I've got an order coming from an integrator who's fitting out treatment rooms for one rehabilitation clinic. They want a robot that massages the belly of a patient lying on a couch, working from above, to relieve constipation. It has to do what the therapists do by hand: knead, vibrate at about 20 Hz and pinch up a fold of skin. The tool presses with up to 20 N, held to within 1 N, and follows the colon in an open loop round the navel. That loop is at least 240 degrees, about 260 mm across, with 30 mm of adjustment in radius. The flanks slope, so the tool must lean by 10 degrees anywhere on the loop. Their own software runs the treatment over a serial link.

The site is fixed. The couch is 650 mm wide, with 150 mm clear underneath and 1,200 mm between its end frames. The skin along the loop lies 640 to 720 mm above the floor. Nurses wheel the machine between rooms through 800 mm doors, so keep it under 70 kg. Nobody parks it exactly, so let them correct the aim by at least 80 mm in all three directions. It runs from a 24 V, 160 W medical desk supply. Safety matters most: if everything else fails, the tool has to start giving way by 50 N, and a nurse must be able to free the patient by hand with the power off.

We'd build five a year, and I want parts and shop time under €9,000 each. Remember what we are: a small prototype machine shop with one fitter. Our nylon powder printer takes nothing longer than 380 mm, and there's no money for injection tools.

**Design reasoning**

**Getting over the couch**

The tool has to hang over the middle of a 650 mm couch, press with 20 N anywhere on a 260 mm loop, and still go through an 800 mm door. The obvious answer is a force-controlled collaborative arm on a cart, but that arm alone would cost more than the €9,000. The job needs only short, slow strokes, so I build it from bought actuators and plain plates.

A lifting column stands beside the couch. It carries two crossed slides, a swivel and a beam, and the working head hangs from the beam. I estimate beam, head and tool at 11 kg. If the front wheels stop beside the couch, the head overhangs them and I need ballast behind. About the same steel does more as two legs under the couch. They put the front wheels 720 mm ahead of the column, while the middle of the head reaches 656 mm with the slide fully out.

The legs are one laser-cut U of 20 mm S235, 40 mm wide at the legs. With 200 N on a wheel 550 mm ahead of the crossbar: 110 N m / 2,670 mm³ = 41 MPa. Their top is 128 mm above the floor. The base ends 190 mm ahead of the column and the loop's centre is at 527 mm, so the couch's edge at 202 mm just clears it.

**Aiming**

Column and slides each travel 100 mm. The column lifts roughly 20 kg, or 200 N, against its rated 1,000 N; its supplier still has to confirm that it bears the head's overhang with the beam swung aside, about 74 N m, and 74 N m + 200 N x 1.016 m = 277 N m with someone leaning on the far rim. The slides are level and need only friction, against 200 N from a size 17 stepper on a Tr8 x 2 screw. The screws and the column lock themselves, so these three axes need no brakes.

The head's 70 N m is worst on the upper slide with the beam swung aside. There the blocks stand 60 mm apart: 70 / 0.06 / 2 = 580 N each, against 2.84 kN. Someone leaning on the rim with 200 N adds about 190 N m, which makes 2.2 kN per block. The crossed roller bearing in the swivel then sees 2 x 260 / 0.066 = 7.9 kN, against 22.3 kN static.

The beam is a 7075 truss, 40 mm wide, tapering from 44 to 10 mm deep. Stiffness sets its width: the ball hangs 262 mm below the beam, so kneading drag twists it. I expect about 2 mm of movement at the ball for 10 N of drag, still to be tested.

**Following the colon**

A crossed slide in the head would need about 290 mm of travel both ways, plus something to press and something to tilt. A U-shaped track does the loop with one motor. A carriage runs through 272 degrees on four V rollers, and its 18-tooth pinion runs round a rack of 480 mm pitch diameter. The motor gives 0.8 N m / 18 mm = 44 N at the teeth. A ball rubbing with 10 N at 130 mm radius needs 10 x 130 / 240 = 5.4 N.

One push rod rides on the carriage at 267 mm radius. A second stands near the centre, 43 mm off it. A telescopic rail joins their lower ends and carries the tool. Moving both rods presses; moving them apart tilts. The rods stand 224 to 310 mm apart round the loop, so their 70 mm stroke gives at least atan(70 / 310) = 12.7 degrees. At the closest spacing, with the palm fitted, the inner rod takes about 87% of the 20 N, or 17 N, against 60 N rated. An 8 mm guide shaft beside each rod takes side load. A third small actuator moves the tool 40 mm along the rail.

**One motor, three treatments**

Separate motors would hang more weight and more leads on the rail. One 20 W motor drives three bevel gears instead.

- The level output runs at 1,200 rpm, which is 20 Hz. Its crank has 2.5 mm of throw and needs 20 N x 2.5 mm = 0.05 N m of the motor's 0.1. The hardened vibration rod runs in two bronze bushes 53 mm apart.
- The upright output turns at a third of that speed with 0.3 N m. Its 9 mm crank pulls a coupler with 33 N and rocks the kneading ball: 33 x 17 / 13 = 43 N at best, before losses.
- The same crank pin moves a toothed slider between two fingers for pinching.

Palm and pinching arms wait in the tray and are changed by hand. The ball has its own 20 N cell. The whole tool also hangs on a 100 N single-point cell, so every tip is measured. Above 25 N there, a circuit separate from both controllers draws the rods up.

**Letting the patient go**

A slipping clutch in the column would depend on friction. I hinge the beam at its root, so that it simply rests on the hub. Beam and head weigh on the hinge with about 71 N m. A spring bears 57 N/mm x 18.5 mm x 48 mm = 51 N m of that. The remaining 20 N m, at 588 mm, lets the head rise at about 34 N on the ball. It can rise 156 mm there, more than the column's stroke. A proximity switch on the beam looks down on the hinge's near cheek from 2 mm above it. Once the beam leaves the hub, the switch trips the same separate circuit as the 100 N cell: the rods are drawn up and the column can only rise.

With the power off, the nurse lifts the rim, with roughly 20 N at first and 50 N near the top. A sprung catch holds the head up, the index pin is pulled, and the beam swings aside by up to 90 degrees.

**Making five**

No mould for covers pays at five a year. Sleeve, shroud, tray and console are printed in PA12. The 380 mm limit splits the 631 mm shroud at one height and the 463 mm tray into quarters; the longest print, the shroud's flared upper part, is then 363 mm. The base cover is routed from ABS. Track plate, the two lower stage plates and rack start as laser-cut 6061 blanks; the top stage plate, carriage, telescopic rails and gear box are milled from 6061. The hood is one 3 mm sheet, rolled and folded. Only the silicone tips need simple press moulds.

The fitter builds upward from the base. The track, carriage, rods and head board go together on the bench, and that unit is screwed up under the hood. The beam is set on raised, so its bolts bite before the spring bears. Leads hang in loops for stage, swing and carriage; the tool's three pass through a 9 mm hole in the carriage, over the track's slot.

**Against the brief**

- Loop: met in size for the kneading ball with the tool level, with 272 degrees at the carriage and a radius adjustable from 113 to 148 mm everywhere. The vibrating palm sits about 35 mm nearer the centre and reaches a radius of only about 113 mm: missed there. A lean of 10 degrees shifts the ball by 83 x sin 10 = 14 mm, and only about 15 mm of the 30 mm adjustment remains: missed there. For both, the third actuator needs a longer stroke and the outer rod must stand further out, since the tool's motor already stops 4 mm short of the rail's outer leg. The head grows with that, so spring, slides, swivel and column must be worked out again. The loop's opening faces the column, so a gap of about 80 degrees on the patient's near side stays out of reach, and the colon is followed only in part, which misses the brief. The gap must face the patient's feet, so track and hood have to be laid out anew, and the cart then stands on one side of the couch only.
- Lean: met, 12.7 degrees at the worst spacing, against 10. The outer rod has to move out by the palm's missing 130 + 15 - 113 = 32 mm and the lean's 14 mm, which still leaves atan(70 / 356) = 11.1 degrees.
- Skin height: met. The ball's underside covers 595 to 765 mm level, and about 631 to 731 mm at 10 degrees of lean in the worst place. A high examination table is out of reach.
- Aim: met, 100 mm of travel on each of the three axes, against 80 mm.
- 20 N: met by the drives' ratings, with at most 17 N on a push rod against 60 N. Holding it within 1 N: to be tested.
- 20 Hz: met at the motor's rated speed.
- Kneading and pinching: both are driven, but that they do what the therapists' hands do isn't shown and has to be tried; pinching needs its arms set lower first.
- Serial link: met, by a lead from the control board.
- Supply: met, 5.5 A with every drive at its rating, against 6.7 A.
- Yielding by 50 N: about 34 N by calculation, to be tested. The heavier head needs a stronger spring, as 10 N m more on the hinge would add 10 / 0.588 = 17 N. If the column kept driving down 100 mm, the force would grow to about 70 N; the rods' own 70 mm would take it to about 34 + 0.7 x 36 = 59 N. The beam's switch stops both before that, past both controllers: it lets go about 3 mm up, with the ball 3 x 588 / 72 = 25 mm higher, at 34 + 0.25 x 36 = 43 N.
- Freeing by hand: lifting is met by the layout, as the catch holds the ball about 140 mm up; the effort is to be tested, and so is whether a pinched fold slips out with the power off. Swinging aside has to wait for the side legs.
- Couch: met, 128 mm under 150 mm, and 780 mm in the 1,200 mm between the end frames.
- Door: met, at 780 mm in straight travel and 795 mm with both front wheels turned outward, which leaves 5 mm. Front castors at the legs' outer edge would make that 835 mm, so they stand 20 mm further in.
- Mass: estimated at 62.5 kg without leads, 17.5 kg of it in the U-shaped legs, to be weighed. Side legs, crank guard and wider track come on top; whether all that stays under 70 kg is still to be checked.
- €9,000: not costed, so not shown; parts and shop hours must be priced before release. Bought actuators, laser-cut plates, printed covers and the single tool motor serve it.

With the beam swung aside, I estimate that about 75 N on the far rim brings the cart down onto a safety foot, some 5 N less than with the front castors at the legs' edge. The door allows no wider stance and the mass limit discourages ballast, so the parked head is no handhold. A leg on each side, folded for the door, must hold the cart with 200 N on that rim; its reach and weight have to be worked out. Until both are out, the beam must not swing aside and the tool must not start, or the nurse could not free the patient at once. Kneading crank, coupler and lever are open, and the head has no seals; hands and clothing must be kept clear. A fixed guard must enclose the three, leaving only the ball's neck free. The pinching arms turn 1 mm below the lever and must sit lower to clear it. Like plugs on the control board still have to be keyed, each with a different pole blanked, so that no lead fits its neighbour's socket.

The model that follows has none of the changes that are still open. Side legs, crank guard, lower pinching arms, keyed plugs, the pricing, the column's load, the turned track, the wider-set rods with their stronger spring and the longer stroke all hold up its release.

design.py (build123d, millimetres) builds the pieces and their assembly, and ends with product, the parts list, where each made piece names the folder of its shop programs. Its other words: bodies: what moves as one, the first standing still; joins: how the copies of a body hold; joints: a tree, each at 0 in the pose drawn; stops: copies that meet at the end of a range; loops: pins that close a linkage; couples: gears, screws, belts and cables; followers: pushed along until they touch; springs: their two ends; cables: drawn only; order: each copy with the way it comes from, and how far; show: about six seconds of the product at work; along: threaded on before the wire is fixed; planet: wheels on a carrier; in_place: wound, tied or threaded where it sits; yearly: how many are made in a year; spec: the ratings, loads, sizes and flows of such a product; turn: leaves its place by turning; aside: pushed off its place meanwhile; drives: what moves each axis; tools: tool points with their payload; unit: two parts of one bought reducer or screw. Part 1 of 5:

FILE: design.py
"""Abdominal massage robot: a wheeled cart with lift, X/Y stage and swinging beam, and a head with a U track, two push rods and a one-motor tool module."""

import functools
import math

from build123d import *


UP, DOWN, FRONT, REAR, FAR, NEAR = (0, 0, 1), (0, 0, -1), (1, 0, 0), (-1, 0, 0), (0, 1, 0), (0, -1, 0)
ON, UNDER = (Align.CENTER, Align.CENTER, Align.MIN), (Align.CENTER, Align.CENTER, Align.MAX)
SIDES = (-1, 1)
PLAY = 0.1  # end play on each side of a lever on its shoulder screw
BOND_GAP = 0.02  # play of a seat for retaining compound
PITCH = {2.5: 0.45, 3: 0.5, 4: 0.7, 5: 0.8, 6: 1, 8: 1.25, 16: 2}
CLEAR = {2.5: 2.9, 3: 3.4, 4: 4.5, 5: 5.5, 6: 6.6, 8: 9}
PILOT, CLINCH_HOLE = 3.3, 5.4  # for 4.2 tapping screws in plastic; for M4 clinch nuts
PORT_D, CLIP_R, CLIP_OUT, CLIP_LEGS, CLIP_T = 12, 5.2, 12, 2.6, 1.2  # hole for a grommet; P-clip for a bundle of 8 mm
LEAD_CLIP_R, LEAD_CLIP_OUT = 2.7, 9.5  # P-clip for a lead of 3 mm

# Rear castors: plate 100 x 85, four M8 on 80 x 60
CASTOR_H, CASTOR_D, CASTOR_W, CASTOR_TRAIL, CASTOR_FORK, CASTOR_TOP_T = 128, 100, 32, 38, 44, 2.5
CASTOR_HOLES = [(i * 40, j * 30) for i in SIDES for j in SIDES]
CASTOR_Y, REAR_CASTOR_X = 186, -233
PEDAL_W, PEDAL_REACH, PEDAL_TREAD = 74, 180, 106
REAR_CASTOR_TURNS = (52, -82)

# Front castors: plate 60 x 60, four M6 on 48 x 48, on the toes of a U-shaped steel outrigger that reaches under the bed as far as the tool does and passes a door of 800
FRONT_CASTOR_D, FRONT_CASTOR_W, FRONT_CASTOR_TRAIL, FRONT_CASTOR_FORK, FRONT_CASTOR_PLATE, FRONT_CASTOR_PITCH = 75, 25, 25, 30, 60, 48
FRONT_CASTOR_X, FRONT_CASTOR_Y, OUTRIGGER_HALF = 720, 335, 390  # turned outward, the wheels still pass the door
OUTRIGGER_T, OUTRIGGER_BAR, OUTRIGGER_LEG, OUTRIGGER_TOE, OUTRIGGER_TONGUE = 20, (120, 170), 40, 70, 96
FRONT_CASTOR_H = CASTOR_H - OUTRIGGER_T
OUTRIGGER_SCREWS = [(x, s * y) for x, y in ((133, 115), (157, 115), (157, 40)) for s in SIDES]
# With the beam swung aside, a foot under each corner of the U catches the cart if someone leans on the head; it rides 10 clear of the floor
SAFETY_FEET, SAFETY_FOOT_GAP, SAFETY_FOOT_D, SAFETY_FOOT_H, SAFETY_FOOT_STUD = [(sum(OUTRIGGER_BAR) / 2, s * 370) for s in SIDES], 10, 40, 16, 100

# Base
FRAME_T, CASTOR_PLATE_T, DECK_Z, DECK_T, COVER_RIM, COVER_ROUND = 8, 2, 160, 5, 20, 8
FRAME_TOP = CASTOR_H + FRAME_T
BASE_REAR, BASE_HALF, EAR_X, WAIST_X, WAIST_HALF = -326, 243, -178, -95, 160
BASE_FRONT, FRONT_HALF, FRONT_CORNER = 190, 173, 40
TRIM_END = OUTRIGGER_BAR[0] - 2
BASE_CORNER, EAR_R, WAIST_R = 26, 40, 110
FRAME_INSET, BAND_INSET, BAND_W, BAND_T, RIM_W, RIM_T = 17, 3, 11, 12, 14, 8
FRAME_WINDOW_X, FRAME_WINDOW = -190, (190, 180, 40)
POCKET_X, POCKET_Y, POCKET_R = (-315, -178), (144, 228), 20
STEP_X, STEP_HALF, STEP_DEEP = -205, 108, 1.5
EDGE_NOTCH_X, EDGE_NOTCH_W, EDGE_NOTCH_H = -72, 12, 3
PLUGS, PLUG_D, PLUG_BORE, PLUG_DEEP = [(60, s * 101) for s in SIDES], 18, 14, 14
COVER_SCREWS = [(x, s * y) for x, y in ((-280, 110), (100, 112)) for s in SIDES]
RIM_SPACERS = [(-298, s * (BASE_HALF - 8)) for s in SIDES]
RIM_SCREWS = [(x, s * y) for x, y in ((-317, 100), (-142, 194), (-10, 155), (108, 160)) for s in SIDES] + RIM_SPACERS

# Column: four M8 at each end
COLUMN_W, COLUMN_INNER_W, COLUMN_TOP, COLUMN_FOOT_PITCH, COLUMN_HEAD_PITCH = 100, 86, 700, 64, 56
LIFT_RANGE = (0, 100)
SLEEVE_L, SLEEVE_W, SLEEVE_H, SLEEVE_R, SLEEVE_WALL, SLEEVE_BEVEL = 156, 144, 170, 16, 3, (4, 20)
SLEEVE_SCREWS = [(i * 62, j * 45) for i in SIDES for j in SIDES]
SLEEVE_PORT = (40, 208)
SHROUD_L, SHROUD_W, SHROUD_R, WALL, SHROUD_BOTTOM = 140, 128, 18, 3, 220
SHROUD_JOINT = 515  # the printer's height parts the shroud here
FLARE_Z, REAR_FLARE_R, FRONT_FLARE_R, SHROUD_FLANGE, SHROUD_BOSS = 570, 305, 1100, 5, 16
SHROUD_SCREWS = [(x, s * 35) for x in (-185, 78) for s in SIDES]
SHROUD_PORT, SPLICE_Z, SPLICE_Y, SPLICE_T = (-32, 545), 416, 16, 3

# Tray and console
TRAY_Z, TRAY_KNEE, TRAY_TOP, TRAY_JOINT = 851, 888, 898, -140
TRAY_REAR, TRAY_FRONT, TRAY_HALF, TRAY_REAR_R, TRAY_FRONT_R = -345, 118, 225, 28, 130
FLOOR_REAR, FLOOR_FRONT, FLOOR_HALF, FLOOR_RISE_X, FLOOR_RISE = -322, 110, 195, -258, 13
NOTCH_W, NOTCH_Z, NOTCH_LEAN = 19, 856, 36
TRAY_SCREWS = [(x, s * y) for x, y in ((-185, 92), (-100, 92), (-10, 160), (70, 92)) for s in SIDES]
CONSOLE_FRONT, CONSOLE_TOP, CONSOLE_LOW, CONSOLE_SLOPE, CONSOLE_WALL, CONSOLE_ROUND = -118, 998, 906, 24.5, 4, 6
CONSOLE_PILLARS = [(x, s * 178) for x in (-240, -165) for s in SIDES]
DISH_AT, DISH_D, DISH_DEEP = 93, 150, 1.5
BUTTONS = [(DISH_AT - 37, 0), (DISH_AT + 37, 0), (DISH_AT, -45), (DISH_AT, 45)]
STOP_AT, PANEL_HOLE = (139, -153), 22.5
ADAPTER, ADAPTER_AT, ADAPTER_TURN, ADAPTER_PAD = (140, 62, 30), (194, 30), -14, (25, 50, 2)

# X/Y stage, with both slides at their home switches
STAGE_Z, STAGE_T = TRAY_Z + WALL, 8
RAIL_SIZES = {12: dict(w=12, h=8, top=13, gap=3, block_w=27, block_l=34.7, along=15, across=20, pitch=25, sink=4.5),
              9: dict(w=9, h=6.5, top=10, gap=2, block_w=20, block_l=39.9, along=16, across=15, pitch=20, sink=3.5)}
STAGE_TOP = STAGE_Z + STAGE_T
X_PLATE_Z = STAGE_TOP + RAIL_SIZES[12]["top"]
X_PLATE_TOP = X_PLATE_Z + STAGE_T
Y_PLATE_Z = X_PLATE_TOP + RAIL_SIZES[12]["top"]
Y_PLATE_TOP = Y_PLATE_Z + STAGE_T
SWING_X, SWING_Y, X_RANGE, Y_RANGE = -70, 50, (0, 100), (-100, 0)
X_RAIL_Y, X_RAIL_L, X_BLOCKS = 62, 225, (-125, -35)
X_RAIL_MID = (sum(X_BLOCKS) + sum(X_RANGE)) / 2
Y_RAIL_X, Y_RAIL_L, Y_BLOCKS = 38, 200, (-30, 30)
X_PLATE_X, X_PLATE_Y, Y_PLATE_HALF, Y_PLATE_Y = (-168, -14), (-112, 122), 58, (-51.5, 62)
BLOCK_SINK = 5  # the blocks' screws lie 2 below the seats of rail and bearing
NUT_OUT, NUT_HOLE, NUT_BRACKET_T, NUT_PITCH = 14, 21, 18, 16
STEPPER_W, STEPPER_L, STEPPER_PITCH, STEPPER_AXIS, STEPPER_BRACKET_T, LEAD, SCREW_L = 42.3, 40, 31, 22, 6, 2, 150  # NEMA 17
X_MOTOR_X, X_SCREW_Y, Y_SCREW_X = -178, X_PLATE_Y[0] - NUT_OUT, SWING_X - Y_PLATE_HALF - NUT_OUT
STOP_OUT = RAIL_SIZES[12]["block_l"] / 2 + 4.25
X_STOPS = [(X_BLOCKS[0] + X_RANGE[0] - STOP_OUT, X_RAIL_Y + 11), (X_BLOCKS[1] + X_RANGE[1] + STOP_OUT, X_RAIL_Y + 11)]
Y_STOPS = [(SWING_X + Y_RAIL_X - 11, s * (SWING_Y + Y_BLOCKS[1] + STOP_OUT)) for s in SIDES]
X_HOME, Y_HOME, STAGE_PORT, SENSOR = (-164, 10), (SWING_X - 5, 103), (-100, 0), (26, 10, 11)
DRIVER_BOX, DRIVER_AT, DRIVER_EARS, DRIVER_STAND = (96, 30, 38), (-19, -170), 54, 30
PALM_HOLE, ARM_PEGS, ARM_TURNS = (30, 166), [(-40, 140), (32, 92)], (0, 90)  # the spare palm and the two pinching arms stand here

# Swivel: crossed roller bearing 35 x 95 x 15, M4 on circles of 45 and 83
SLEW_BORE, SLEW_D, SLEW_B, SLEW_INNER, SLEW_OUTER, SLEW_PITCH = 35, 95, 15, 45, 83, 66
HUB_Z = Y_PLATE_TOP + SLEW_B
HUB_D, HUB_FOOT_D, HUB_SEAT, INDEX_Z, INDEX_DEEP, DAMPER_SQUARE, DAMPER_T, DAMPER_EARS = 86, 56, 10, 7, 10, 8, 10.3, 28
STOP_PIN_D, STOP_PIN_L, STOP_PIN_DEEP, SWING_STOP, SWING_STOP_X, SWING_STOP_SCREWS = 6, 26, 12, (11, 33, 28), 53.5, (-9, -30)
INDEX_THREAD, INDEX_PIN, INDEX_TRAVEL, INDEX_L = 12, 6, 6, 20  # plunger M12 x 1.5
INDEX_PLATE, INDEX_PLATE_Z, INDEX_SCREWS = (2 * Y_PLATE_HALF, 12, 42), 895, (-38, -11, 11, 38)

# Beam
BEAM_Z, BEAM_ROOT, BEAM_TIP, BEAM_REAR, BEAM_TAPER, BEAM_END, CHORD, BEAM_SEAM = 942, 44, 10, -38, (65, 545), 685, 6, (5, 1)
BEAM_T = 40  # stiff enough in twist for the kneading's drag
BEAM_SLOPE = math.degrees(math.atan2(BEAM_ROOT - BEAM_TIP, BEAM_TAPER[1] - BEAM_TAPER[0]))
HOOD_SCREWS = [(x, s * 13) for x in (370, 470, 570, 670) for s in SIDES]
CONTROL_BOARD, CONTROL_HOLES, CONTROL_AT, BOARD_T, STANDOFF_H = (270, 56), (-102, 4, 62, 128), 114, 1.6, 8
CONTROL_PLUGS = {"supply": (-124, -18), "stop": (-122, 19), "buttons": (-102, 19), "driver power": (-14, -18), "driver link": (2, -19), "head": (112, -18), "host": (126, 19), "beam switch": (-84, -19)}
PATCH_PINS, PIN_PITCH = [(44, 21), (102, 23)], 2.54  # three patch wires take the controller's serial port to the host's plug

# Overload release: the beam hinges between two cheeks on the hub, and a spring under its root bears most of the head's weight
RELEASE_X, RELEASE_Z, RELEASE_ANGLE, RELEASE_PIN, RELEASE_BUSH = -26, 12, 14.5, (10, 80), (10, 12, 9, 18)
BEAM_LAND, BEAM_RELIEF = 28, 1  # the beam lies on the hub only ahead of this
CHEEK_X, CHEEK_Y, CHEEK_T, CHEEK_BOLT_X, CHEEK_BOLT_Y = (-37, 58), BEAM_T / 2 + 1.05, 19, (-15, 20), 29
SPRING_X, SPRING_D, SPRING_WIRE, SPRING_COILS, SPRING_FREE, SPRING_SHIM = 22, 32, 5, 5.5, 66.5, (25, 35, 1)
HUB_POCKET, BEAM_POCKET, SPRING_SEAT, SPRING_LEAN = 8, 41, 4, 4.5
SPRING_L = HUB_POCKET - SPRING_SHIM[2] + BEAM_POCKET
CATCH_X, CATCH_THREAD, CATCH_PIN, CATCH_TRAVEL, CATCH_L = 46, 16, 8, 8, 26  # plunger M16 x 1.5
# The beam's switch hangs from a block on the beam's near side, and sees the cheek below it while the beam lies on the hub
BEAM_SWITCH_GAP, SWITCH_BLOCK, SWITCH_BLOCK_SCREWS = 2, (12, 7), [(CATCH_X + s * 8, BEAM_ROOT - 3.5) for s in SIDES]

# Head: its origin is the track's centre, on top of the track plate
TRACK_X, PLATE_Z, PLATE_T = 527, 852, 6  # the hood's rear wall is 300 from the swing axis: swung aside, it passes the tray's side by 25 or more
PLATE_L, PLATE_W, PLATE_R, PLATE_MID = 680, 604, 285, 29
HOOD_HALF, HOOD_T, HOOD_R, HOOD_FOOT_HALF, HOOD_TOP_HALF, HOOD_FLANGE, HOOD_BEND = 326, 3, 55, 100, 190, 26, 3
HOOD_H = BEAM_Z - PLATE_Z
HOOD_FEET = [(PLATE_MID + i * (HOOD_HALF - 17), y) for i in SIDES for y in (-80, 0, 80)]
HEAD_PORT, CLIP_AT = (-86, -32), (160, 42)
HOOD_HOLES = ([(-210, -97), (-190, -117), (-165, -126), (-3, -60), (49, -60), (39, -124)] + [(x + dx, -176) for x in (10, 50, 90) for dx in (0, 12)]
              + [(x, y) for x in (274, 288) for y in (-98, -80, -62, 16, 66, 116)])  # for clips and sensors
TRACK_R, TRACK_ENDS, CARRIAGE_AT = 267, (-126, 146), -97  # the U is a circular horseshoe
SLOT_W, SLOT_ENDS = 20, (-132, 154)
WINDOW_D, WINDOWS = 44, ((170, range(-36, 37, 18)), (170, range(90, 127, 18)), (112, range(-30, 51, 26)), (58, (-60, 0, 60)))  # radius and angles
MODULE, RACK_TEETH, PINION_TEETH, BACKLASH, RACK_T, RACK_INNER, RACK_ENDS = 2, 240, 18, 0.15, 6, 220, (-150, 162)
V_RAIL_R, V_RAIL_T, V_TIP = (210, 246), 5, 0.4  # a ring with a 90 deg V on both edges lies on the rack
RACK_SCREW_R, RACK_SCREWS = 228, range(-144, 157, 15)
POSTS, POST_W, POST_T, POST_PITCH = [(-3, -124), (82, -124), (60, 124), (-120, 80)], 36, 6, 26
STAND_AT, STAND_H, HEAD_BOARD, HEAD_BOARD_HOLES = (-92, -52), 42, (130, 84), [(x, s * 37) for x in (-60, 0, 60) for s in SIDES]
HEAD_PLUGS = {"link": (30, 31), "inner rod": (-18, 32), "switches": (-38, 32), "outer rod": (-42, -32), "radial rod": (-20, -32), "track motor": (18, -32),
              "tool motor": (41, -32), "force cell": (55, 12)}
STAND_SCREWS = [(STAND_AT[0] + s * 25, STAND_AT[1] + s * 20) for s in SIDES]
INNER_OFF, INNER_WAY = 43, 140  # gives a rod spacing of 224 to 310
INNER_GUIDE, INNER_GUIDE_WAY, OUTER_GUIDE = 80, 190, 26

# Carriage and push rods: x runs outward from the track's centre
CARRIAGE_T, CARRIAGE_GAP, CARRIAGE_R, CARRIAGE_ENDS, CARRIAGE_DECK, LEAD_HOLE = 6, 1.5, (247.5, 298), (-7.5, 10.5), 14, (TRACK_R, -17.5)
CARRIAGE_TOP, LEAD_HOLE_D = CARRIAGE_GAP + CARRIAGE_T, 9
ROLLER_D, ROLLER_ROOT, ROLLER_W, ROLLER_STUD, ROLLER_ANGLES = 24.4, 18.8, 10.2, 6, (-21, 14)  # one pair each side of the pinion and the rod
ROLLER_Z = RACK_T + V_RAIL_T / 2
SWITCH_R, FLAG_ANGLE = 181, -3  # the deck's flag comes over an end switch 1 deg before the carriage meets its stop screw
END_SWITCHES = [(SWITCH_R, end + FLAG_ANGLE + s * 2) for end, s in zip(TRACK_ENDS, SIDES)]
TRACK_STOPS = [(290, end + edge + s * math.degrees(math.asin(4.25 / 290))) for end, edge, s in zip(TRACK_ENDS, CARRIAGE_ENDS, SIDES)]
PINION_R, PINION_ANGLE, PINION_W, PINION_H, PINION_HUB = MODULE * (RACK_TEETH + PINION_TEETH) / 2, -12.5, 5, 12.5, 16
TRACK_MOTOR_D, TRACK_MOTOR_L, TRACK_MOTOR_PITCH, TRACK_MOTOR_Z, MOTOR_BRACKET_SCREWS = 28, 58, 22, 18, [(6, 28.5), (18, 28.5)]
UPRIGHT, UPRIGHT_MID, CORNER, CORNER_Y = (4, 56, 70), 8, (14, 12, 20), 13
ROD_STROKE, ROD_D, ROD_TUBE_D, ROD_CASE, ROD_TOP, ROD_L, ROD_SCREWS = 70, 8, 15, (22, 18, 60), 77, 140, (27, 57)
GUIDE_D, GUIDE_L, GUIDE_SINK, BUSH_FLANGE, BUSH_PITCH = 8, 146, 5, 5, 24
ROD_FIT = ROD_D - 0.04  # rod and rod end slide in the reamed bores of foot and swivel block
FOOT_T, FOOT_W, FOOT_BOSS, FOOT_GAP, SWIVEL_W, SWIVEL_H = 18, 16, 19, 2, 20, 12
LOCK_Z, GROOVE_D, GROOVE_W, GROOVE_FLANK = -11, 7, 3.4, 0.9  # the foot's set screw stands in a groove of the rod end
FOOT_BAR_SCREWS = (104, 120)
FOOT_TOP = ROD_TOP - ROD_L - FOOT_GAP
PIVOT_Z = FOOT_TOP - FOOT_T - SWIVEL_H / 2

# Rail: x runs from the outer pivot to the inner one
RAIL_T, RAIL_Z, RAIL_H, OUTER_RAIL_L, INNER_RAIL_L = 6, 58, 20, 210, 150
TELESCOPE_MID, TELESCOPE_L, TOOL_RAIL_MID, TOOL_RAIL_L = 120, 152, 61, 90
TELESCOPE_STOPS = [TELESCOPE_MID + s * (TELESCOPE_L / 2 + 3) for s in SIDES]
RADIAL_STROKE, RADIAL_W, RADIAL_EYE = 40, 15, 204
TOOL_AT = (132, SWIVEL_W / 2 + RAIL_T / 2, 10)

# Tool module: its origin is where the axes of the three bevel gears meet
BOX_W, BOX_HALF, BOX_INNER, BOX_BOTTOM, TOOL_BLOCK_X = 34, 22, 16.5, -35, -52
BOX_ROOM, BOX_FRONT, MOTOR_SPIGOT = 24, 30, 16  # the front wall's two faces; the motor plate's seat in the rear wall
BOX_TOP = RAIL_Z - RAIL_H / 2 - RAIL_SIZES[9]["top"] - TOOL_AT[2]
BOX_COVER_T, BOX_COVER_SCREWS, RADIAL_POST = 1.5, [(s * 12, s * 23) for s in SIDES], (-28, RAIL_T / 2 - PLAY + RADIAL_W / 2)
# The whole module hangs on a single-point load cell 80 x 12.7 x 12.7, with two M5 at its fixed end and two M4 at its free one
BAR_CELL, BAR_CELL_AT, BAR_CELL_HOLES = (80, 12.7, 12.7), (-30, -27), (20, 35)
HANGER_T, HANGER_X, BRACKET_T, BRACKET_X, BRACKET_SCREWS = 5, (-72, -24), 5, (-16, 11), [(x, -11.5) for x in (-10, 5)]
LEDGE_T, BRIDGE_T, PILLAR_X, SHAFT_D = 12, 10, (37, 42), 5
SHAFT_BEARING, LINK_BEARING, GEAR_SHIM = (5, 13, 4, 15), (4, 9, 4), (5, 8, 0.5)  # F695 and 684: bore, outside, width and flange
SHAFT_SEAT, LINK_SEAT = SHAFT_BEARING[1] + BOND_GAP, LINK_BEARING[1] + BOND_GAP
BEVEL_MODULE, BEVEL_TEETH, CROWN_TEETH = 0.5, 20, 60  # kneading and pinching run at a third of the vibration's pace
BEVEL_BACK, BEVEL_HUB, BEVEL_SCREW, CROWN_BACK, CROWN_HUB, CROWN_SCREW = BOX_ROOM - 1.5 - PLAY, 10, 18.2, BOX_INNER - 1.5 - PLAY, 12, 12
TOOL_MOTOR_D, TOOL_MOTOR_L, TOOL_MOTOR_PITCH, MOTOR_PLATE_T, MOTOR_PLATE_SCREWS = 32, 48, 26, 3, [(s * 8, -22) for s in SIDES]
VIBRATION_X, VIBRATION_THROW, VIBRATION_LINK, VIBRATION_FACE, LEVER_T = 62, 2.5, 13, 50, 3.8
RAM_D, RAM_ENDS, RAM_BUSH, RAM_PIN = 7.97, (-44, 44), (8, 12, 10), (LINK_BEARING[0] - BOND_GAP, 16)  # the vibration rod runs in two bushes 53 apart
TIP_SOCKET_D, TIP_SOCKET_L, TIP_LOCK_Z, STEM_L, STUD_L = 12, 12, 4, 25, 7  # every tip, the palm's stem and the force cell screw on with M5
KNEAD_CRANK, ROCKER_L, ROCKER_X, COUPLER_L = 9, 17, 32, 28.6  # the rocker sweeps 32 deg each way
CELL_OUT, CELL_ANGLE = 13, 130  # cranked, so that the ball passes a fitted vibration tip
CRANK_Z, CRANK_D, ROCKER_Z, ROCKER_T, ROCKER_BOSS, ROCKER_BUSH = -41, 26, -53.9, 4.9, 13, (6, 8, 6, 12)
CELL_D, CELL_H, CELL_NECK, TIP_D, TIP_Z = 26, 19, 7, 30, -93
PALM_D, PINCH_TIP_D, PINCH_TIP_L = 24, 20, 44
FINGER_MODULE, FINGER_TEETH, FINGER_X, SLIDER_PITCH, SLIDER_SCREWS = 1.5, 34, -22, 7, (-54, -34)  # the fingers swing 20 deg each way
FINGER_HUB, FINGER_SPIGOT, FINGER_FLATS, FINGER_PIVOT = 18, 17, 14, (8, 20)
ARM_L, ARM_T, ARM_W, ARM_EYE, ARM_FIT = 45, 6, 14, 26, 0.06  # the arms reach forward to the ball's place, and close their tips from 76 to 14 apart
FINGER_Y = SLIDER_PITCH + FINGER_MODULE * FINGER_TEETH / 2
PINCH_SCREWS, PINCH_REAR, PINCH_FRONT = [(x, s * y) for x, y in ((-18, 10), (14, 12.5)) for s in SIDES], -68, 20
TERMINAL_AT, TERMINAL_EARS, TERMINAL_H, LEAD_CLIP_AT = (-88, -8), 22.5, 12, (-12, 24.5)
GUARD_SCREWS, GUARD_GAP, GUARD_T = [(-52, s * 20) for s in SIDES], 8, 1.5


def polar(r, angle, z=0.0):
    return (r * math.cos(math.radians(angle)), r * math.sin(math.radians(angle)), z)


def level(points, z):
    return [(p[0], p[1], z) for p in points]


def grid(x, y, at=(0, 0)):
    return [(at[0] + i * x / 2, at[1] + j * y / 2) for i in SIDES for j in SIDES]


def ring(d, count, start=0.0):
    return [polar(d / 2, start + k * 360 / count) for k in range(count)]


def seat(point, way=UP, along=None):
    """A place on a face: z points out of the face."""
    way, along = Vector(way).normalized(), Vector(along or (FRONT if abs(way[0]) < 0.9 else FAR))
    return Location(Plane(point, along - way * along.dot(way), way))


def within(place, points):
    return [tuple((place * Pos(*p)).position) for p in points]


def way_of(place, way=UP):
    return tuple(round(v, 12) for v in (place * Pos(*way)).position - place.position)


def block(x, y, z, mode=Mode.ADD):
    with Locations((sum(x) / 2, sum(y) / 2, sum(z) / 2)):
        Box(abs(x[1] - x[0]), abs(y[1] - y[0]), abs(z[1] - z[0]), mode=mode)


def barrel(d, z0, z1, at=(0, 0), mode=Mode.ADD):
    with Locations((at[0], at[1], (z0 + z1) / 2)):
        Cylinder(d / 2, abs(z1 - z0), mode=mode)


def drill(points, way, d, depth):
    with Locations(*[seat(p, way) for p in points]):
        Cylinder(d / 2, depth, align=UNDER, mode=Mode.SUBTRACT)


def tap_blind(points, way, m, depth):
    """A thread, and the tap drill's hole three pitches deeper."""
    drill(points, way, m, depth)
    drill(points, way, round(m - PITCH[m], 1), depth + 3 * PITCH[m])


def countersink(points, way, m, depth):
    """For an ISO 10642 head."""
    drill(points, way, CLEAR[m], depth)
    with Locations(*[seat(p, way) for p in points]):
        Cone(m / 2, 1.12 * m, 0.62 * m, align=UNDER, mode=Mode.SUBTRACT)


def counterbore(points, way, m, depth, sink):
    drill(points, way, CLEAR[m], depth)
    drill(points, way, {3: 6.5, 4: 7.5, 5: 10}[m], sink)


def outline(corners):
    """A face through corners (x, y) or (x, y, radius)."""
    with BuildSketch(mode=Mode.PRIVATE) as shape:
        with BuildLine():
            Polyline(*[c[:2] for c in corners], close=True)
        make_face()
        for x, y, r in (c for c in corners if len(c) > 2):
            fillet(shape.vertices().sort_by_distance((x, y, 0))[0], r)
    face = shape.face()
    return face if face.normal_at().Z > 0 else -face


def sector(radii, angles, corner):
    """A part of a ring, with rounded corners."""
    with BuildSketch(mode=Mode.PRIVATE) as shape:
        with BuildLine():
            inner, outer = (CenterArc((0, 0), r, angles[0], angles[1] - angles[0]) for r in radii)
            Line(inner @ 0, outer @ 0)
            Line(inner @ 1, outer @ 1)
        make_face()
        fillet(shape.vertices(), corner)
    face = shape.face()
    return face if face.normal_at().Z > 0 else -face


def half_tooth(module, teeth, r, backlash):
    """Half the angle that an involute tooth of 20 deg fills at radius r."""
    pitch_r, involute = module * teeth / 2, lambda a: math.tan(a) - a
    base_r = pitch_r * math.cos(math.radians(20))
    return math.degrees((math.pi * module / 2 - backlash) / (2 * pitch_r) + involute(math.radians(20)) - involute(math.acos(min(base_r / r, 1))))


def tooth_gap(module, teeth, backlash):
    """The gap between two involute teeth, on +x."""
    r = module * teeth / 2
    root, foot = r - 1.25 * module, max(r - 1.25 * module, r * math.cos(math.radians(20)))
    flank = lambda at, side: polar(at, side * (180 / teeth - half_tooth(module, teeth, at, backlash)))[:2]
    with BuildSketch(mode=Mode.PRIVATE) as gap:
        with BuildLine():
            for s in SIDES:
                ThreePointArc(flank(foot, s), flank(r + 0.1 * module, s), flank(r + 1.1 * module, s))
            Polyline(flank(r + 1.1 * module, -1), (r + 2 * module, 0), flank(r + 1.1 * module, 1))
            Polyline(*dict.fromkeys([flank(foot, -1), flank(root, -1), flank(root, 1), flank(foot, 1)]))
        make_face()
    return gap.face()


def rail_holes(size, length):
    pitch = RAIL_SIZES[size]["pitch"]
    count = int((length - 10) // pitch) + 1
    return [(k - (count - 1) / 2) * pitch for k in range(count)]


def block_holes(size, at=(0, 0), across=False):
    sizes = RAIL_SIZES[size]["along"], RAIL_SIZES[size]["across"]
    return grid(*sizes[::-1 if across else 1], at)


PANEL = Pos(TRAY_REAR, 0, CONSOLE_LOW) * Rot(0, -CONSOLE_SLOPE, 0)
TRAY_SEAM = Pos(TRAY_JOINT, 0, TRAY_Z) * Rot(0, NOTCH_LEAN, 0)
X_DRIVE = seat((X_MOTOR_X, X_SCREW_Y, STAGE_TOP + STEPPER_AXIS), FRONT, FAR)
X_NUT = seat((X_PLATE_X[0] + 2, X_SCREW_Y, STAGE_TOP + STEPPER_AXIS), FRONT, FAR)
Y_DRIVE = seat((Y_SCREW_X, X_PLATE_Y[1] - 2, X_PLATE_TOP + STEPPER_AXIS), NEAR, FRONT)
Y_NUT = seat((Y_SCREW_X, SWING_Y + Y_PLATE_Y[1] - 3, X_PLATE_TOP + STEPPER_AXIS), NEAR, FRONT)
SWING = Pos(SWING_X, SWING_Y, 0)
BEAM = SWING * Pos(0, 0, BEAM_Z)
BEAM_TOP = Pos(BEAM_TAPER[0], 0, BEAM_ROOT) * Rot(0, BEAM_SLOPE, 0) * Pos(CONTROL_AT, 0, 0)
HEAD = Pos(TRACK_X, SWING_Y, PLATE_Z)
CARRIAGE = HEAD * Rot(0, 0, CARRIAGE_AT)
PINION_IN_CARRIAGE = Rot(0, 0, PINION_ANGLE) * Pos(PINION_R, 0, 0)
PINION = CARRIAGE * PINION_IN_CARRIAGE
OUTER = CARRIAGE * Pos(TRACK_R, 0, 0)
INNER_IN_HEAD = Pos(*polar(INNER_OFF, INNER_WAY)) * Rot(0, 0, INNER_GUIDE_WAY - 90)
INNER = HEAD * INNER_IN_HEAD
SPAN = INNER.position - OUTER.position
RAIL = Pos(OUTER.position) * Pos(0, 0, PIVOT_Z) * Rot(0, 0, math.degrees(math.atan2(SPAN.Y, SPAN.X)))
RAIL_END = RAIL * Pos(SPAN.length, 0, 0)
TOOL = RAIL * Pos(*TOOL_AT)
CRANK_TO_ROCKER = math.hypot(ROCKER_X, KNEAD_CRANK)
ROCKER_ANGLE = 180 - math.degrees(math.atan2(KNEAD_CRANK, ROCKER_X) + math.acos((ROCKER_L**2 + CRANK_TO_ROCKER**2 - COUPLER_L**2) / (2 * ROCKER_L * CRANK_TO_ROCKER)))
ROCKER_PIN = Vector(ROCKER_X, 0) + Vector(polar(ROCKER_L, ROCKER_ANGLE))
ROCKER = TOOL * Pos(ROCKER_X, 0, ROCKER_Z) * Rot(0, 0, ROCKER_ANGLE)

# Hole patterns that two pieces share
CORNER_FEET = [(ROD_CASE[0] / 2 + UPRIGHT[0] + 8, UPRIGHT_MID + s * CORNER_Y) for s in SIDES]
X_RAIL_HOLES = [(X_RAIL_MID + x, s * X_RAIL_Y) for s in SIDES for x in rail_holes(12, X_RAIL_L)]
Y_RAIL_HOLES = [(SWING_X + s * Y_RAIL_X, y) for s in SIDES for y in rail_holes(12, Y_RAIL_L)]
X_BLOCK_HOLES = [p for x in X_BLOCKS for s in SIDES for p in block_holes(12, (x, s * X_RAIL_Y))]
Y_BLOCK_HOLES = [p for y in Y_BLOCKS for s in SIDES for p in block_holes(12, (s * Y_RAIL_X, y), across=True)]
BRACKET_FEET = [(s * 8, -STEPPER_AXIS, STEPPER_BRACKET_T / 2) for s in SIDES]
NUT_BRACKET_FEET = [(NUT_HOLE, 9, NUT_BRACKET_T / 2 + s * 4.5) for s in SIDES]
POST_HOLES = [(x + s * POST_PITCH / 2, y) for x, y in POSTS for s in SIDES]
DRIVER_FEET = [(DRIVER_AT[0] + s * DRIVER_EARS, DRIVER_AT[1]) for s in SIDES]
REAR_BOLTS = [(REAR_CASTOR_X + u, s * CASTOR_Y + v) for s in SIDES for u, v in CASTOR_HOLES]
FRONT_BOLTS = [p for s in SIDES for p in grid(FRONT_CASTOR_PITCH, FRONT_CASTOR_PITCH, (FRONT_CASTOR_X, s * FRONT_CASTOR_Y))]
ROLLERS = [polar(r + s * ROLLER_ROOT / 2, a) for r, s in zip(V_RAIL_R, SIDES) for a in ROLLER_ANGLES]
CELL_AT = polar(CELL_OUT, CELL_ANGLE)
CHEEK_BOLTS = [(x, s * CHEEK_BOLT_Y) for s in SIDES for x in CHEEK_BOLT_X]
FIXED_END, FREE_END = ([(BAR_CELL_AT[0] + s * x, BAR_CELL_AT[1]) for x in BAR_CELL_HOLES] for s in SIDES)
TERMINAL_SCREWS = [(TERMINAL_AT[0], TERMINAL_AT[1] + s * TERMINAL_EARS) for s in SIDES]


# ---------------------------------------------------------------- base

@functools.cache
def base_plan(inset=0):
    half = [(BASE_REAR, BASE_HALF, BASE_CORNER), (EAR_X, BASE_HALF, EAR_R), (WAIST_X, WAIST_HALF, WAIST_R), (BASE_FRONT, FRONT_HALF, FRONT_CORNER)]
    plan = outline([(x, -y, r) for x, y, r in half] + half[::-1])
    return Face(plan.outer_wire().offset_2d(-inset)) if inset else plan


def pocket_plan(side, grow=0):
    (x0, x1), (y0, y1) = POCKET_X, POCKET_Y
    return outline([(x0 - grow, side * (y0 - grow), 7 + grow), (x1 + grow, side * (y0 - grow), POCKET_R + grow),
                    (x1 + grow, side * (y1 + grow), POCKET_R + grow), (x0 - grow, side * (y1 + grow), 7 + grow)])


def step_plan():
    return outline([(BASE_REAR - 5, -STEP_HALF), (STEP_X, -STEP_HALF, 90), (STEP_X, STEP_HALF, 90), (BASE_REAR - 5, STEP_HALF)])


@functools.cache
def make_base_frame():
    with BuildPart() as frame:
        with BuildSketch():
            add(base_plan(FRAME_INSET))
            with Locations((FRAME_WINDOW_X, 0)):
                RectangleRounded(*FRAME_WINDOW, mode=Mode.SUBTRACT)
        extrude(amount=FRAME_T, dir=UP)
        drill(level(REAR_BOLTS + grid(COLUMN_FOOT_PITCH, COLUMN_FOOT_PITCH), FRAME_T), UP, CLEAR[8], FRAME_T)
        drill(level(OUTRIGGER_SCREWS, FRAME_T), UP, 8, FRAME_T)
        drill(level(COVER_SCREWS, FRAME_T), UP, CLEAR[4], FRAME_T)
        drill(level(PLUGS, FRAME_T), UP, 5, FRAME_T)
    return frame.part


@functools.cache
def make_outrigger():  # its tongue lies under the column and shares its four screws
    (rear, front), tongue = OUTRIGGER_BAR, OUTRIGGER_TONGUE / 2
    end, side, inner = FRONT_CASTOR_X + OUTRIGGER_TOE / 2, OUTRIGGER_HALF, FRONT_CASTOR_Y - OUTRIGGER_TOE / 2
    half = [(-tongue, tongue, 12), (rear, tongue, 30), (rear, side, 24), (end, side, 12), (end, inner, 12), (end - OUTRIGGER_TOE, inner, 12),
            (end - OUTRIGGER_TOE + inner - side + OUTRIGGER_LEG, side - OUTRIGGER_LEG, 30), (front, side - OUTRIGGER_LEG, 60)]
    with BuildPart() as outrigger:
        extrude(outline([(x, -y, r) for x, y, r in half] + half[::-1]), OUTRIGGER_T, UP)
        drill(level(OUTRIGGER_SCREWS + grid(COLUMN_FOOT_PITCH, COLUMN_FOOT_PITCH), OUTRIGGER_T), UP, CLEAR[8], OUTRIGGER_T)
        drill(level(SAFETY_FEET, OUTRIGGER_T), UP, 16, OUTRIGGER_T)
        tap_blind(level(FRONT_BOLTS, 0), DOWN, 6, 12)
    return outrigger.part


@functools.cache
def make_castor_plate():
    with BuildPart() as plate:
        half = (POCKET_Y[1] - POCKET_Y[0]) / 2 - 1
        front = POCKET_X[1] - REAR_CASTOR_X - 1
        extrude(outline([(-70, -half, 3), (front, -half, POCKET_R - 1), (front, half, POCKET_R - 1), (-70, half, 3)]), CASTOR_PLATE_T, UP)
        drill(level(CASTOR_HOLES, CASTOR_PLATE_T), UP, CLEAR[8], CASTOR_PLATE_T)
    return plate.part


@functools.cache
def make_base_cover():
    height = DECK_Z - FRAME_TOP
    with BuildPart() as cover:
        extrude(base_plan(), height, UP)
        fillet(cover.edges().group_by(Axis.Z)[-1], COVER_ROUND)
        with BuildSketch():  # the underside is hollowed out round its bosses, and stays solid under the step
            half = [(STEP_X + 15, WAIST_HALF - 22, 12), (BASE_FRONT - COVER_RIM, WAIST_HALF - 22, 12)]
            add(outline([(x, -y, r) for x, y, r in half] + half[::-1]))
            RectangleRounded(SLEEVE_L, SLEEVE_W, SLEEVE_R, mode=Mode.SUBTRACT)
            with Locations(*PLUGS):
                Circle(11, mode=Mode.SUBTRACT)
            with Locations(*COVER_SCREWS):
                Circle(8, mode=Mode.SUBTRACT)
        extrude(amount=height - DECK_T, dir=UP, mode=Mode.SUBTRACT)
        with BuildSketch():
            add([pocket_plan(s) for s in SIDES])
            RectangleRounded(COLUMN_W + 4, COLUMN_W + 4, 14)
        extrude(amount=height, dir=UP, mode=Mode.SUBTRACT)
        with BuildSketch(Plane.XY.offset(height)):  # shallow step for the operator's foot
            add(step_plan())
        extrude(amount=STEP_DEEP, dir=DOWN, mode=Mode.SUBTRACT)
        for s in SIDES:
            block((EDGE_NOTCH_X - EDGE_NOTCH_W / 2, EDGE_NOTCH_X + EDGE_NOTCH_W / 2), (s * 120, s * BASE_HALF), (0, EDGE_NOTCH_H), Mode.SUBTRACT)
        drill(level(PLUGS, height), UP, CLEAR[5], height)
        drill(level(PLUGS, height), UP, PLUG_BORE, PLUG_DEEP)
        drill(level(SLEEVE_SCREWS, height), UP, PILOT, 18)
        drill(level(COVER_SCREWS + RIM_SCREWS, 0), DOWN, PILOT, 16)
    return cover.part


def band(x0, x1, y0, y1):
    with BuildPart() as strip:
        with BuildSketch():
            add(base_plan(BAND_INSET))
            add(base_plan(BAND_INSET + BAND_W), mode=Mode.SUBTRACT)
            with Locations(((x0 + x1) / 2, (y0 + y1) / 2)):
                Rectangle(x1 - x0, y1 - y0, mode=Mode.INTERSECT)
        extrude(amount=BAND_T, dir=UP)
        drill(level([p for p in RIM_SCREWS if x0 < p[0] < x1 and y0 < p[1] < y1], BAND_T), UP, CLEAR[4], BAND_T)
    return strip.part


@functools.cache
def make_base_band():
    return band(EAR_X + 2, TRIM_END, -BASE_HALF, 0)


@functools.cache
def make_rear_band():
    return band(BASE_REAR, BASE_REAR + 30, -POCKET_Y[0], POCKET_Y[0])


@functools.cache
def make_base_rim():
    with BuildPart() as rim:
        with BuildSketch():
            add(base_plan())
            add(base_plan(RIM_W), mode=Mode.SUBTRACT)
            with Locations((TRIM_END, 0)):
                Rectangle(BASE_FRONT, 3 * BASE_HALF, align=(Align.MIN, Align.CENTER), mode=Mode.SUBTRACT)
        extrude(amount=RIM_T, dir=UP)
        drill(level(RIM_SCREWS, RIM_T), UP, CLEAR[4], RIM_T)
    return rim.part


# ---------------------------------------------------------------- column covers, tray and console

@functools.cache
def make_sleeve():
    lean, high = SLEEVE_BEVEL
    with BuildPart() as sleeve:
        with BuildSketch():
            RectangleRounded(SLEEVE_L, SLEEVE_W, SLEEVE_R)
        extrude(amount=SLEEVE_H - high)
        for z, inset in ((SLEEVE_H - high, 0), (SLEEVE_H, lean)):
            with BuildSketch(Plane.XY.offset(z)):
                RectangleRounded(SLEEVE_L - 2 * inset, SLEEVE_W - 2 * inset, SLEEVE_R)
        loft(ruled=True)
        with BuildSketch(Plane.XY.offset(4)):
            RectangleRounded(SLEEVE_L - 2 * SLEEVE_WALL, SLEEVE_W - 2 * SLEEVE_WALL, SLEEVE_R - SLEEVE_WALL)
        extrude(amount=SLEEVE_H - high - 4, mode=Mode.SUBTRACT)
        with BuildSketch(Plane.XY.offset(4)):
            RectangleRounded(SHROUD_L + 3, SHROUD_W + 3, SHROUD_R)
        extrude(amount=SLEEVE_H, mode=Mode.SUBTRACT)
        with BuildSketch():
            RectangleRounded(COLUMN_W + 4, COLUMN_W + 4, 14)
        extrude(amount=4, mode=Mode.SUBTRACT)
        drill(level(SLEEVE_SCREWS, 4), UP, CLEAR[4], 4)
        drill([(-SLEEVE_L / 2, SLEEVE_PORT[0], SLEEVE_PORT[1] - DECK_Z)], REAR, PORT_D, 6)
    return sleeve.part

@functools.cache
def shroud_body(inset):
    """The shroud's outer form, or the room that lies inset within it: straight below, flaring on two arcs above."""
    half, top, bottom = SHROUD_L / 2 - inset, TRAY_Z + 6, SHROUD_BOTTOM - inset
    flare = lambda r: r + inset - math.sqrt((r + inset) ** 2 - (top - FLARE_Z) ** 2)
    with BuildPart() as body:
        with BuildSketch(Plane.XZ):
            with BuildLine():
                Polyline((-half, FLARE_Z), (-half, bottom), (half, bottom), (half, FLARE_Z))
                front = TangentArc((half, FLARE_Z), (half + flare(FRONT_FLARE_R), top), tangent=(0, 1))
                rear = TangentArc((-half, FLARE_Z), (-half - flare(REAR_FLARE_R), top), tangent=(0, 1))
                Line(front @ 1, rear @ 1)
            make_face()
        extrude(amount=SHROUD_W / 2 - inset, both=True)
        fillet([e for e in body.edges() if e.bounding_box().size.Z > 1], SHROUD_R - inset)
        split(bisect_by=Plane.XY.offset(TRAY_Z - (SHROUD_FLANGE if inset else 0)), keep=Keep.BOTTOM)
    return body.part


def shroud_panel(side, upper):
    with BuildPart() as panel:
        add(shroud_body(0))
        add(shroud_body(WALL), mode=Mode.SUBTRACT)
        block((-400, 200), (0, side * SHROUD_W), (SHROUD_JOINT, TRAY_Z + 1) if upper else (0, SHROUD_JOINT), Mode.INTERSECT)
        if upper:
            with BuildSketch(Plane.XY.offset(TRAY_Z)):
                with Locations((-35, 0)):
                    RectangleRounded(170, COLUMN_W, 10)
            extrude(amount=-SHROUD_FLANGE, mode=Mode.SUBTRACT)
            for boss in (p for p in SHROUD_SCREWS if p[1] * side > 0):
                barrel(12, TRAY_Z - SHROUD_BOSS, TRAY_Z, boss)
            drill(level(SHROUD_SCREWS, TRAY_Z), UP, PILOT, SHROUD_BOSS)
            drill([(-SHROUD_L / 2, *SHROUD_PORT)], REAR, PORT_D, 6)
        else:  # a lip that locates the upper panel and is glued to it
            for z, inset in ((SHROUD_JOINT - 10, WALL / 2), (SHROUD_JOINT, WALL + 0.3)):
                with BuildSketch(Plane.XY.offset(z)):
                    RectangleRounded(SHROUD_L - 2 * inset, SHROUD_W - 2 * inset, SHROUD_R - inset)
                    RectangleRounded(SHROUD_L - 4 * WALL, SHROUD_W - 4 * WALL, SHROUD_R - 2 * WALL, mode=Mode.SUBTRACT)
                    with Locations((0, -side * SHROUD_W / 2)):
                        Rectangle(2 * SHROUD_L, SHROUD_W, mode=Mode.SUBTRACT)
                extrude(amount=10)
            for end in SIDES:
                countersink([(end * SHROUD_L / 2, side * SPLICE_Y, SPLICE_Z)], (end, 0, 0), 3, WALL)
    return panel.part


@functools.cache
def make_near_upper_shroud():
    return shroud_panel(-1, True)


@functools.cache
def make_far_upper_shroud():
    return shroud_panel(1, True)


@functools.cache
def make_near_lower_shroud():
    return shroud_panel(-1, False)


@functools.cache
def make_far_lower_shroud():
    return shroud_panel(1, False)


@functools.cache
def make_shroud_splice():
    with BuildPart() as splice:
        with BuildSketch():
            RectangleRounded(2 * SPLICE_Y + 16, 20, 3)
        extrude(amount=SPLICE_T)
        drill([(s * SPLICE_Y, 0, SPLICE_T) for s in SIDES], UP, 3, SPLICE_T)
    return splice.part


def tray_plan(rear, front, half, inset):
    rear, front, half = rear + inset, front - inset, half - inset
    return outline([(rear, -half, TRAY_REAR_R - inset), (front, -half, TRAY_FRONT_R - inset), (front, half, TRAY_FRONT_R - inset), (rear, half, TRAY_REAR_R - inset)])


@functools.cache
def tray_body(inset):
    """The tray's outer form, or the room within it: a flat floor that rises at the rear, sloping sides and an upright rim."""
    rim = Pos(0, 0, TRAY_KNEE) * tray_plan(TRAY_REAR, TRAY_FRONT, TRAY_HALF, inset)
    with BuildPart() as body:
        loft([Pos(0, 0, TRAY_Z) * tray_plan(FLOOR_REAR, FLOOR_FRONT, FLOOR_HALF, inset), rim], ruled=True)
        extrude(rim, TRAY_TOP - TRAY_KNEE, UP)
        floor = TRAY_Z + (WALL if inset else 0)
        split(bisect_by=Plane((FLOOR_RISE_X, 0, floor), z_dir=polar(1, FLOOR_RISE)[1:] + polar(1, FLOOR_RISE)[:1]))
        if inset:
            split(bisect_by=Plane.XY.offset(floor))
    return body.part


def seam_x(z):
    return TRAY_JOINT + (z - TRAY_Z) * math.tan(math.radians(NOTCH_LEAN))


def tray_quarter(side, rear):
    with BuildPart() as tray:
        add(tray_body(0))
        add(tray_body(WALL + 1), mode=Mode.SUBTRACT)
        block((-400, 200), (0, side * 300), (TRAY_Z - 1, TRAY_TOP + 1), Mode.INTERSECT)
        split(bisect_by=Plane(TRAY_SEAM * Rot(0, 90, 0)), keep=Keep.BOTTOM if rear else Keep.TOP)
        with BuildSketch(Plane.XZ.offset(-side * (FLOOR_HALF + 20))):
            add(outline([(seam_x(z) + s * NOTCH_W / 2, z) for s, z in ((-1, NOTCH_Z), (1, NOTCH_Z), (1, TRAY_TOP + 1), (-1, TRAY_TOP + 1))]))
        extrude(amount=24, both=True, mode=Mode.SUBTRACT)
        with BuildSketch(Plane.XY.offset(STAGE_Z)):  # for the column and the cables
            with Locations((-35, 0)):
                RectangleRounded(170, COLUMN_W, 10)
        extrude(amount=-WALL, mode=Mode.SUBTRACT)
        drill(level(SHROUD_SCREWS + TRAY_SCREWS + CONSOLE_PILLARS, STAGE_Z), UP, CLEAR[4], WALL)
        drill(level(ARM_PEGS, STAGE_Z), UP, 10, 1)  # clears the pegs' tips
    return tray.part


@functools.cache
def make_near_rear_tray():
    return tray_quarter(-1, True)


@functools.cache
def make_far_rear_tray():
    return tray_quarter(1, True)


@functools.cache
def make_near_front_tray():
    return tray_quarter(-1, False)


@functools.cache
def make_far_front_tray():
    return tray_quarter(1, False)


@functools.cache
def make_tray_splice():
    with BuildPart() as splice:
        with BuildSketch():
            RectangleRounded(70, 40, 3)
        extrude(amount=SPLICE_T)
        drill([(8, s * 15, SPLICE_T) for s in SIDES], UP, 4, SPLICE_T)
    return splice.part


@functools.cache
def console_body(inset):
    """The console's wedge, or the room within it."""
    with BuildPart() as body:
        extrude(Pos(0, 0, TRAY_TOP - inset) * tray_plan(TRAY_REAR, TRAY_FRONT, TRAY_HALF, inset), CONSOLE_TOP - TRAY_TOP, UP)
        split(bisect_by=Plane(PANEL).offset(-inset), keep=Keep.BOTTOM)
        if not inset:
            fillet([e for e in body.edges().filter_by(Axis.Y) if e.center().Z > CONSOLE_TOP - 1 and e.center().X < 0], 60)
            fillet([e for e in body.edges() if e.bounding_box().min.Z > TRAY_TOP + 1 and (abs(e.center().Y) > 1 or abs(e.center().X) > 300 or e.center().X > 0)], CONSOLE_ROUND)
        split(bisect_by=Plane.YZ.offset(CONSOLE_FRONT - inset), keep=Keep.BOTTOM)
    return body.part


def console_half(side):
    with BuildPart() as console:
        add(console_body(0))
        add(console_body(CONSOLE_WALL), mode=Mode.SUBTRACT)
        block((CONSOLE_FRONT - 5, CONSOLE_FRONT), (15 - TRAY_HALF, TRAY_HALF - 15), (TRAY_TOP, CONSOLE_TOP - 12), Mode.SUBTRACT)  # open to the stage
        for x, y in CONSOLE_PILLARS:
            barrel(12, STAGE_TOP, CONSOLE_LOW + (x - TRAY_REAR) * math.tan(math.radians(CONSOLE_SLOPE)) - 4, (x, y))
        drill(level(CONSOLE_PILLARS, STAGE_TOP), DOWN, PILOT, 18)
        with Locations(PANEL * Pos(DISH_AT, 0, 0)):
            Cone(DISH_D / 2 - 8, DISH_D / 2 + 8, 2 * DISH_DEEP, mode=Mode.SUBTRACT)
        drill(within(PANEL, level(BUTTONS + [STOP_AT], 1)), way_of(PANEL), PANEL_HOLE, CONSOLE_WALL + 2)
        block((-400, 0), (0, side * 300), (TRAY_Z, CONSOLE_TOP + 1), Mode.INTERSECT)
    return console.part


@functools.cache
def make_near_console():
    return console_half(-1)


@functools.cache
def make_far_console():
    return console_half(1)


# ---------------------------------------------------------------- X/Y stage and swivel

@functools.cache
def make_stage_base():
    with BuildPart() as base:
        wing, ear = CONSOLE_PILLARS[1][1] + 10, 6 - DRIVER_AT[1]  # the wings carry the console, the ears the tray's sides
        half = [(-195, 102, 30), (-250, 160, 20), (-250, wing, 8), (-155, wing, 8), (-155, 102, 10), (-81, 102, 10), (-81, ear, 8), (43, ear, 8), (43, 102, 10), (97, 102, 12)]
        extrude(outline([(x, -y, r) for x, y, r in half] + half[::-1]), STAGE_T, UP)
        countersink(level(grid(COLUMN_HEAD_PITCH, COLUMN_HEAD_PITCH), STAGE_T), UP, 8, STAGE_T)
        countersink(level(within(X_DRIVE, BRACKET_FEET), 0), DOWN, 3, STAGE_T)
        for points, d in ((X_RAIL_HOLES + [X_HOME], 3), (TRAY_SCREWS + DRIVER_FEET, 4), (X_STOPS + [PALM_HOLE], 5), (ARM_PEGS, 8), (SHROUD_SCREWS + CONSOLE_PILLARS, CLEAR[4]), ([STAGE_PORT], 30)):
            drill(level(points, STAGE_T), UP, d, STAGE_T)
    return base.part


@functools.cache
def make_x_plate():
    with BuildPart() as plate:
        (x0, x1), (y0, y1) = X_PLATE_X, X_PLATE_Y
        extrude(outline([(x0, y0, 2), (x1, y0, 8), (x1, y1, 8), (x0, y1, 2)]), STAGE_T, UP)
        with BuildSketch():
            with Locations((SWING_X, 0)):
                RectangleRounded(44, 84, 10)
        extrude(amount=STAGE_T, mode=Mode.SUBTRACT)
        counterbore(level(X_BLOCK_HOLES, STAGE_T), UP, 3, STAGE_T, BLOCK_SINK)
        countersink(level(within(Y_DRIVE, BRACKET_FEET), 0), DOWN, 3, STAGE_T)
        drill(level(Y_RAIL_HOLES + [Y_HOME] + within(X_NUT, NUT_BRACKET_FEET), STAGE_T), UP, 3, STAGE_T)
        drill(level(Y_STOPS, STAGE_T), UP, 5, STAGE_T)
    return plate.part


@functools.cache
def make_y_plate():
    with BuildPart() as plate:
        y0, y1 = Y_PLATE_Y
        extrude(outline([(-Y_PLATE_HALF, y0, 3), (Y_PLATE_HALF, y0, 3), (Y_PLATE_HALF, y1, 3), (-Y_PLATE_HALF, y1, 3)]), STAGE_T, UP)
        barrel(SLEW_PITCH - 3, STAGE_T - 1, STAGE_T, mode=Mode.SUBTRACT)  # the bearing's inner ring turns clear
        barrel(20, 0, STAGE_T, mode=Mode.SUBTRACT)
        counterbore(level(Y_BLOCK_HOLES, STAGE_T), UP, 3, STAGE_T, BLOCK_SINK)
        drill(level(ring(SLEW_OUTER, 8, 22.5), STAGE_T), UP, 4, STAGE_T)
        drill(level(within(SWING.inverse() * Y_NUT, NUT_BRACKET_FEET) + [(0, s * DAMPER_EARS) for s in SIDES], STAGE_T), UP, 3, STAGE_T)
        drill([(s * SWING_STOP_X, y, STAGE_T) for s in SIDES for y in SWING_STOP_SCREWS], UP, 4, STAGE_T)
        tap_blind([(x, y0, STAGE_T / 2) for x in INDEX_SCREWS], NEAR, 4, 9.5)
    return plate.part


@functools.cache
def make_stepper_bracket():
    with BuildPart() as bracket:
        extrude(outline([(-22, -STEPPER_AXIS), (22, -STEPPER_AXIS), (22, 22, 4), (-22, 22, 4)]), STEPPER_BRACKET_T, UP)
        barrel(22.2, 0, STEPPER_BRACKET_T, mode=Mode.SUBTRACT)
        countersink(level(grid(STEPPER_PITCH, STEPPER_PITCH), STEPPER_BRACKET_T), UP, 3, STEPPER_BRACKET_T)
        tap_blind(BRACKET_FEET, NEAR, 3, 7.5)
    return bracket.part


@functools.cache
def make_nut_bracket():
    with BuildPart() as bracket:
        extrude(outline([(-11, -13, 8), (10.5, -13, 4), (10.5, -1, 3.2), (27, -1), (27, 9), (11, 9, 4), (7, 13, 4), (-11, 13, 8)]), NUT_BRACKET_T, UP)
        barrel(10.4, 0, NUT_BRACKET_T, mode=Mode.SUBTRACT)
        tap_blind([(0, s * NUT_PITCH / 2, NUT_BRACKET_T) for s in SIDES], UP, 3, 8)
        drill(NUT_BRACKET_FEET, FAR, CLEAR[3], 10)
    return bracket.part


@functools.cache
def make_index_plate():
    with BuildPart() as plate:
        length, thick, high = INDEX_PLATE
        extrude(outline([(-length / 2, 0, 2), (length / 2, 0, 2), (length / 2, high, 5), (-length / 2, high, 5)]), thick, UP)
        countersink([(x, Y_PLATE_Z + STAGE_T / 2 - INDEX_PLATE_Z, thick) for x in INDEX_SCREWS], UP, 4, thick)
        drill([(0, HUB_Z + INDEX_Z - INDEX_PLATE_Z, thick)], UP, INDEX_THREAD, thick)
    return plate.part


@functools.cache
def make_swing_stop():
    width, length, high = SWING_STOP
    with BuildPart() as stop:
        with BuildSketch():
            with Locations((0, -(STOP_PIN_D + length) / 2)):
                RectangleRounded(width, length, 1)
        extrude(amount=high)
        drill([(0, y, high) for y in SWING_STOP_SCREWS], UP, CLEAR[4], high)
    return stop.part


HUB_H = BEAM_Z - HUB_Z
HUB_PROFILE = [(0, -33), (5.5, -33), (6, -32.5), (6, -8), (SLEW_BORE / 2 - 0.51, -8), (SLEW_BORE / 2 - 0.01, -7.5), (SLEW_BORE / 2 - 0.01, 0), (HUB_FOOT_D / 2, 0),
               (HUB_FOOT_D / 2, 1), (HUB_D / 2, 1), (HUB_D / 2, HUB_H - 0.5), (HUB_D / 2 - 0.5, HUB_H), (0, HUB_H)]


def turned(profile):
    revolve(Plane.XZ * outline(profile), Axis.Z)


@functools.cache
def make_hub():
    with BuildPart() as hub:
        turned(HUB_PROFILE)
        with BuildSketch():  # upright index notches: the pin finds them at any height
            with PolarLocations(HUB_D / 2, 3, 180, 270):
                SlotOverall(2 * INDEX_DEEP, INDEX_PIN + 0.1)
        extrude(amount=HUB_H, mode=Mode.SUBTRACT)
        with BuildSketch(Plane.XY.offset(-33)):  # a square for the damper
            Circle(8)
            Rectangle(DAMPER_SQUARE - 0.06, DAMPER_SQUARE - 0.06, mode=Mode.SUBTRACT)
        extrude(amount=DAMPER_T + 0.7, mode=Mode.SUBTRACT)
        counterbore(level(ring(SLEW_INNER, 8, 22.5), HUB_H), UP, 4, HUB_H, HUB_H - HUB_SEAT)
        drill(level(CHEEK_BOLTS, HUB_H), UP, 6, HUB_H)
        drill([(SPRING_X, 0, HUB_H)], UP, SPRING_SHIM[1] + 0.4, HUB_POCKET)
        drill([(0, HUB_D / 2, INDEX_Z)], FAR, STOP_PIN_D - 0.03, STOP_PIN_DEEP)  # undersize dowel reamer
    return hub.part


@functools.cache
def make_cheek():  # its holes lie at half its height, so that it serves on either side
    (rear, front), boss = CHEEK_X, 2 * CATCH_X - CHEEK_X[1]
    with BuildPart() as cheek:
        extrude(outline([(rear, 0, 1), (front, 0, 1), (front, CATCH_L, 2), (boss, CATCH_L, 2), (boss - 7, CHEEK_T, 7), (rear, CHEEK_T, 3)]), RELEASE_Z, both=True)
        drill([(x, CHEEK_BOLT_Y - CHEEK_Y, RELEASE_Z) for x in CHEEK_BOLT_X], UP, CLEAR[6], 2 * RELEASE_Z)
        drill([(RELEASE_X, 0, 0)], NEAR, RELEASE_PIN[0], CHEEK_T)
        drill([(CATCH_X, 0, 0)], NEAR, CATCH_THREAD, CATCH_L)
        drill([(rear, CHEEK_T / 2, 0)], REAR, 4, RELEASE_X - rear)
    return cheek.part


@functools.cache
def make_release_spring():
    with BuildPart() as spring:
        barrel(SPRING_D, 0, SPRING_L)
        barrel(SPRING_D - 2 * SPRING_WIRE, 0, SPRING_L, mode=Mode.SUBTRACT)
    return spring.part
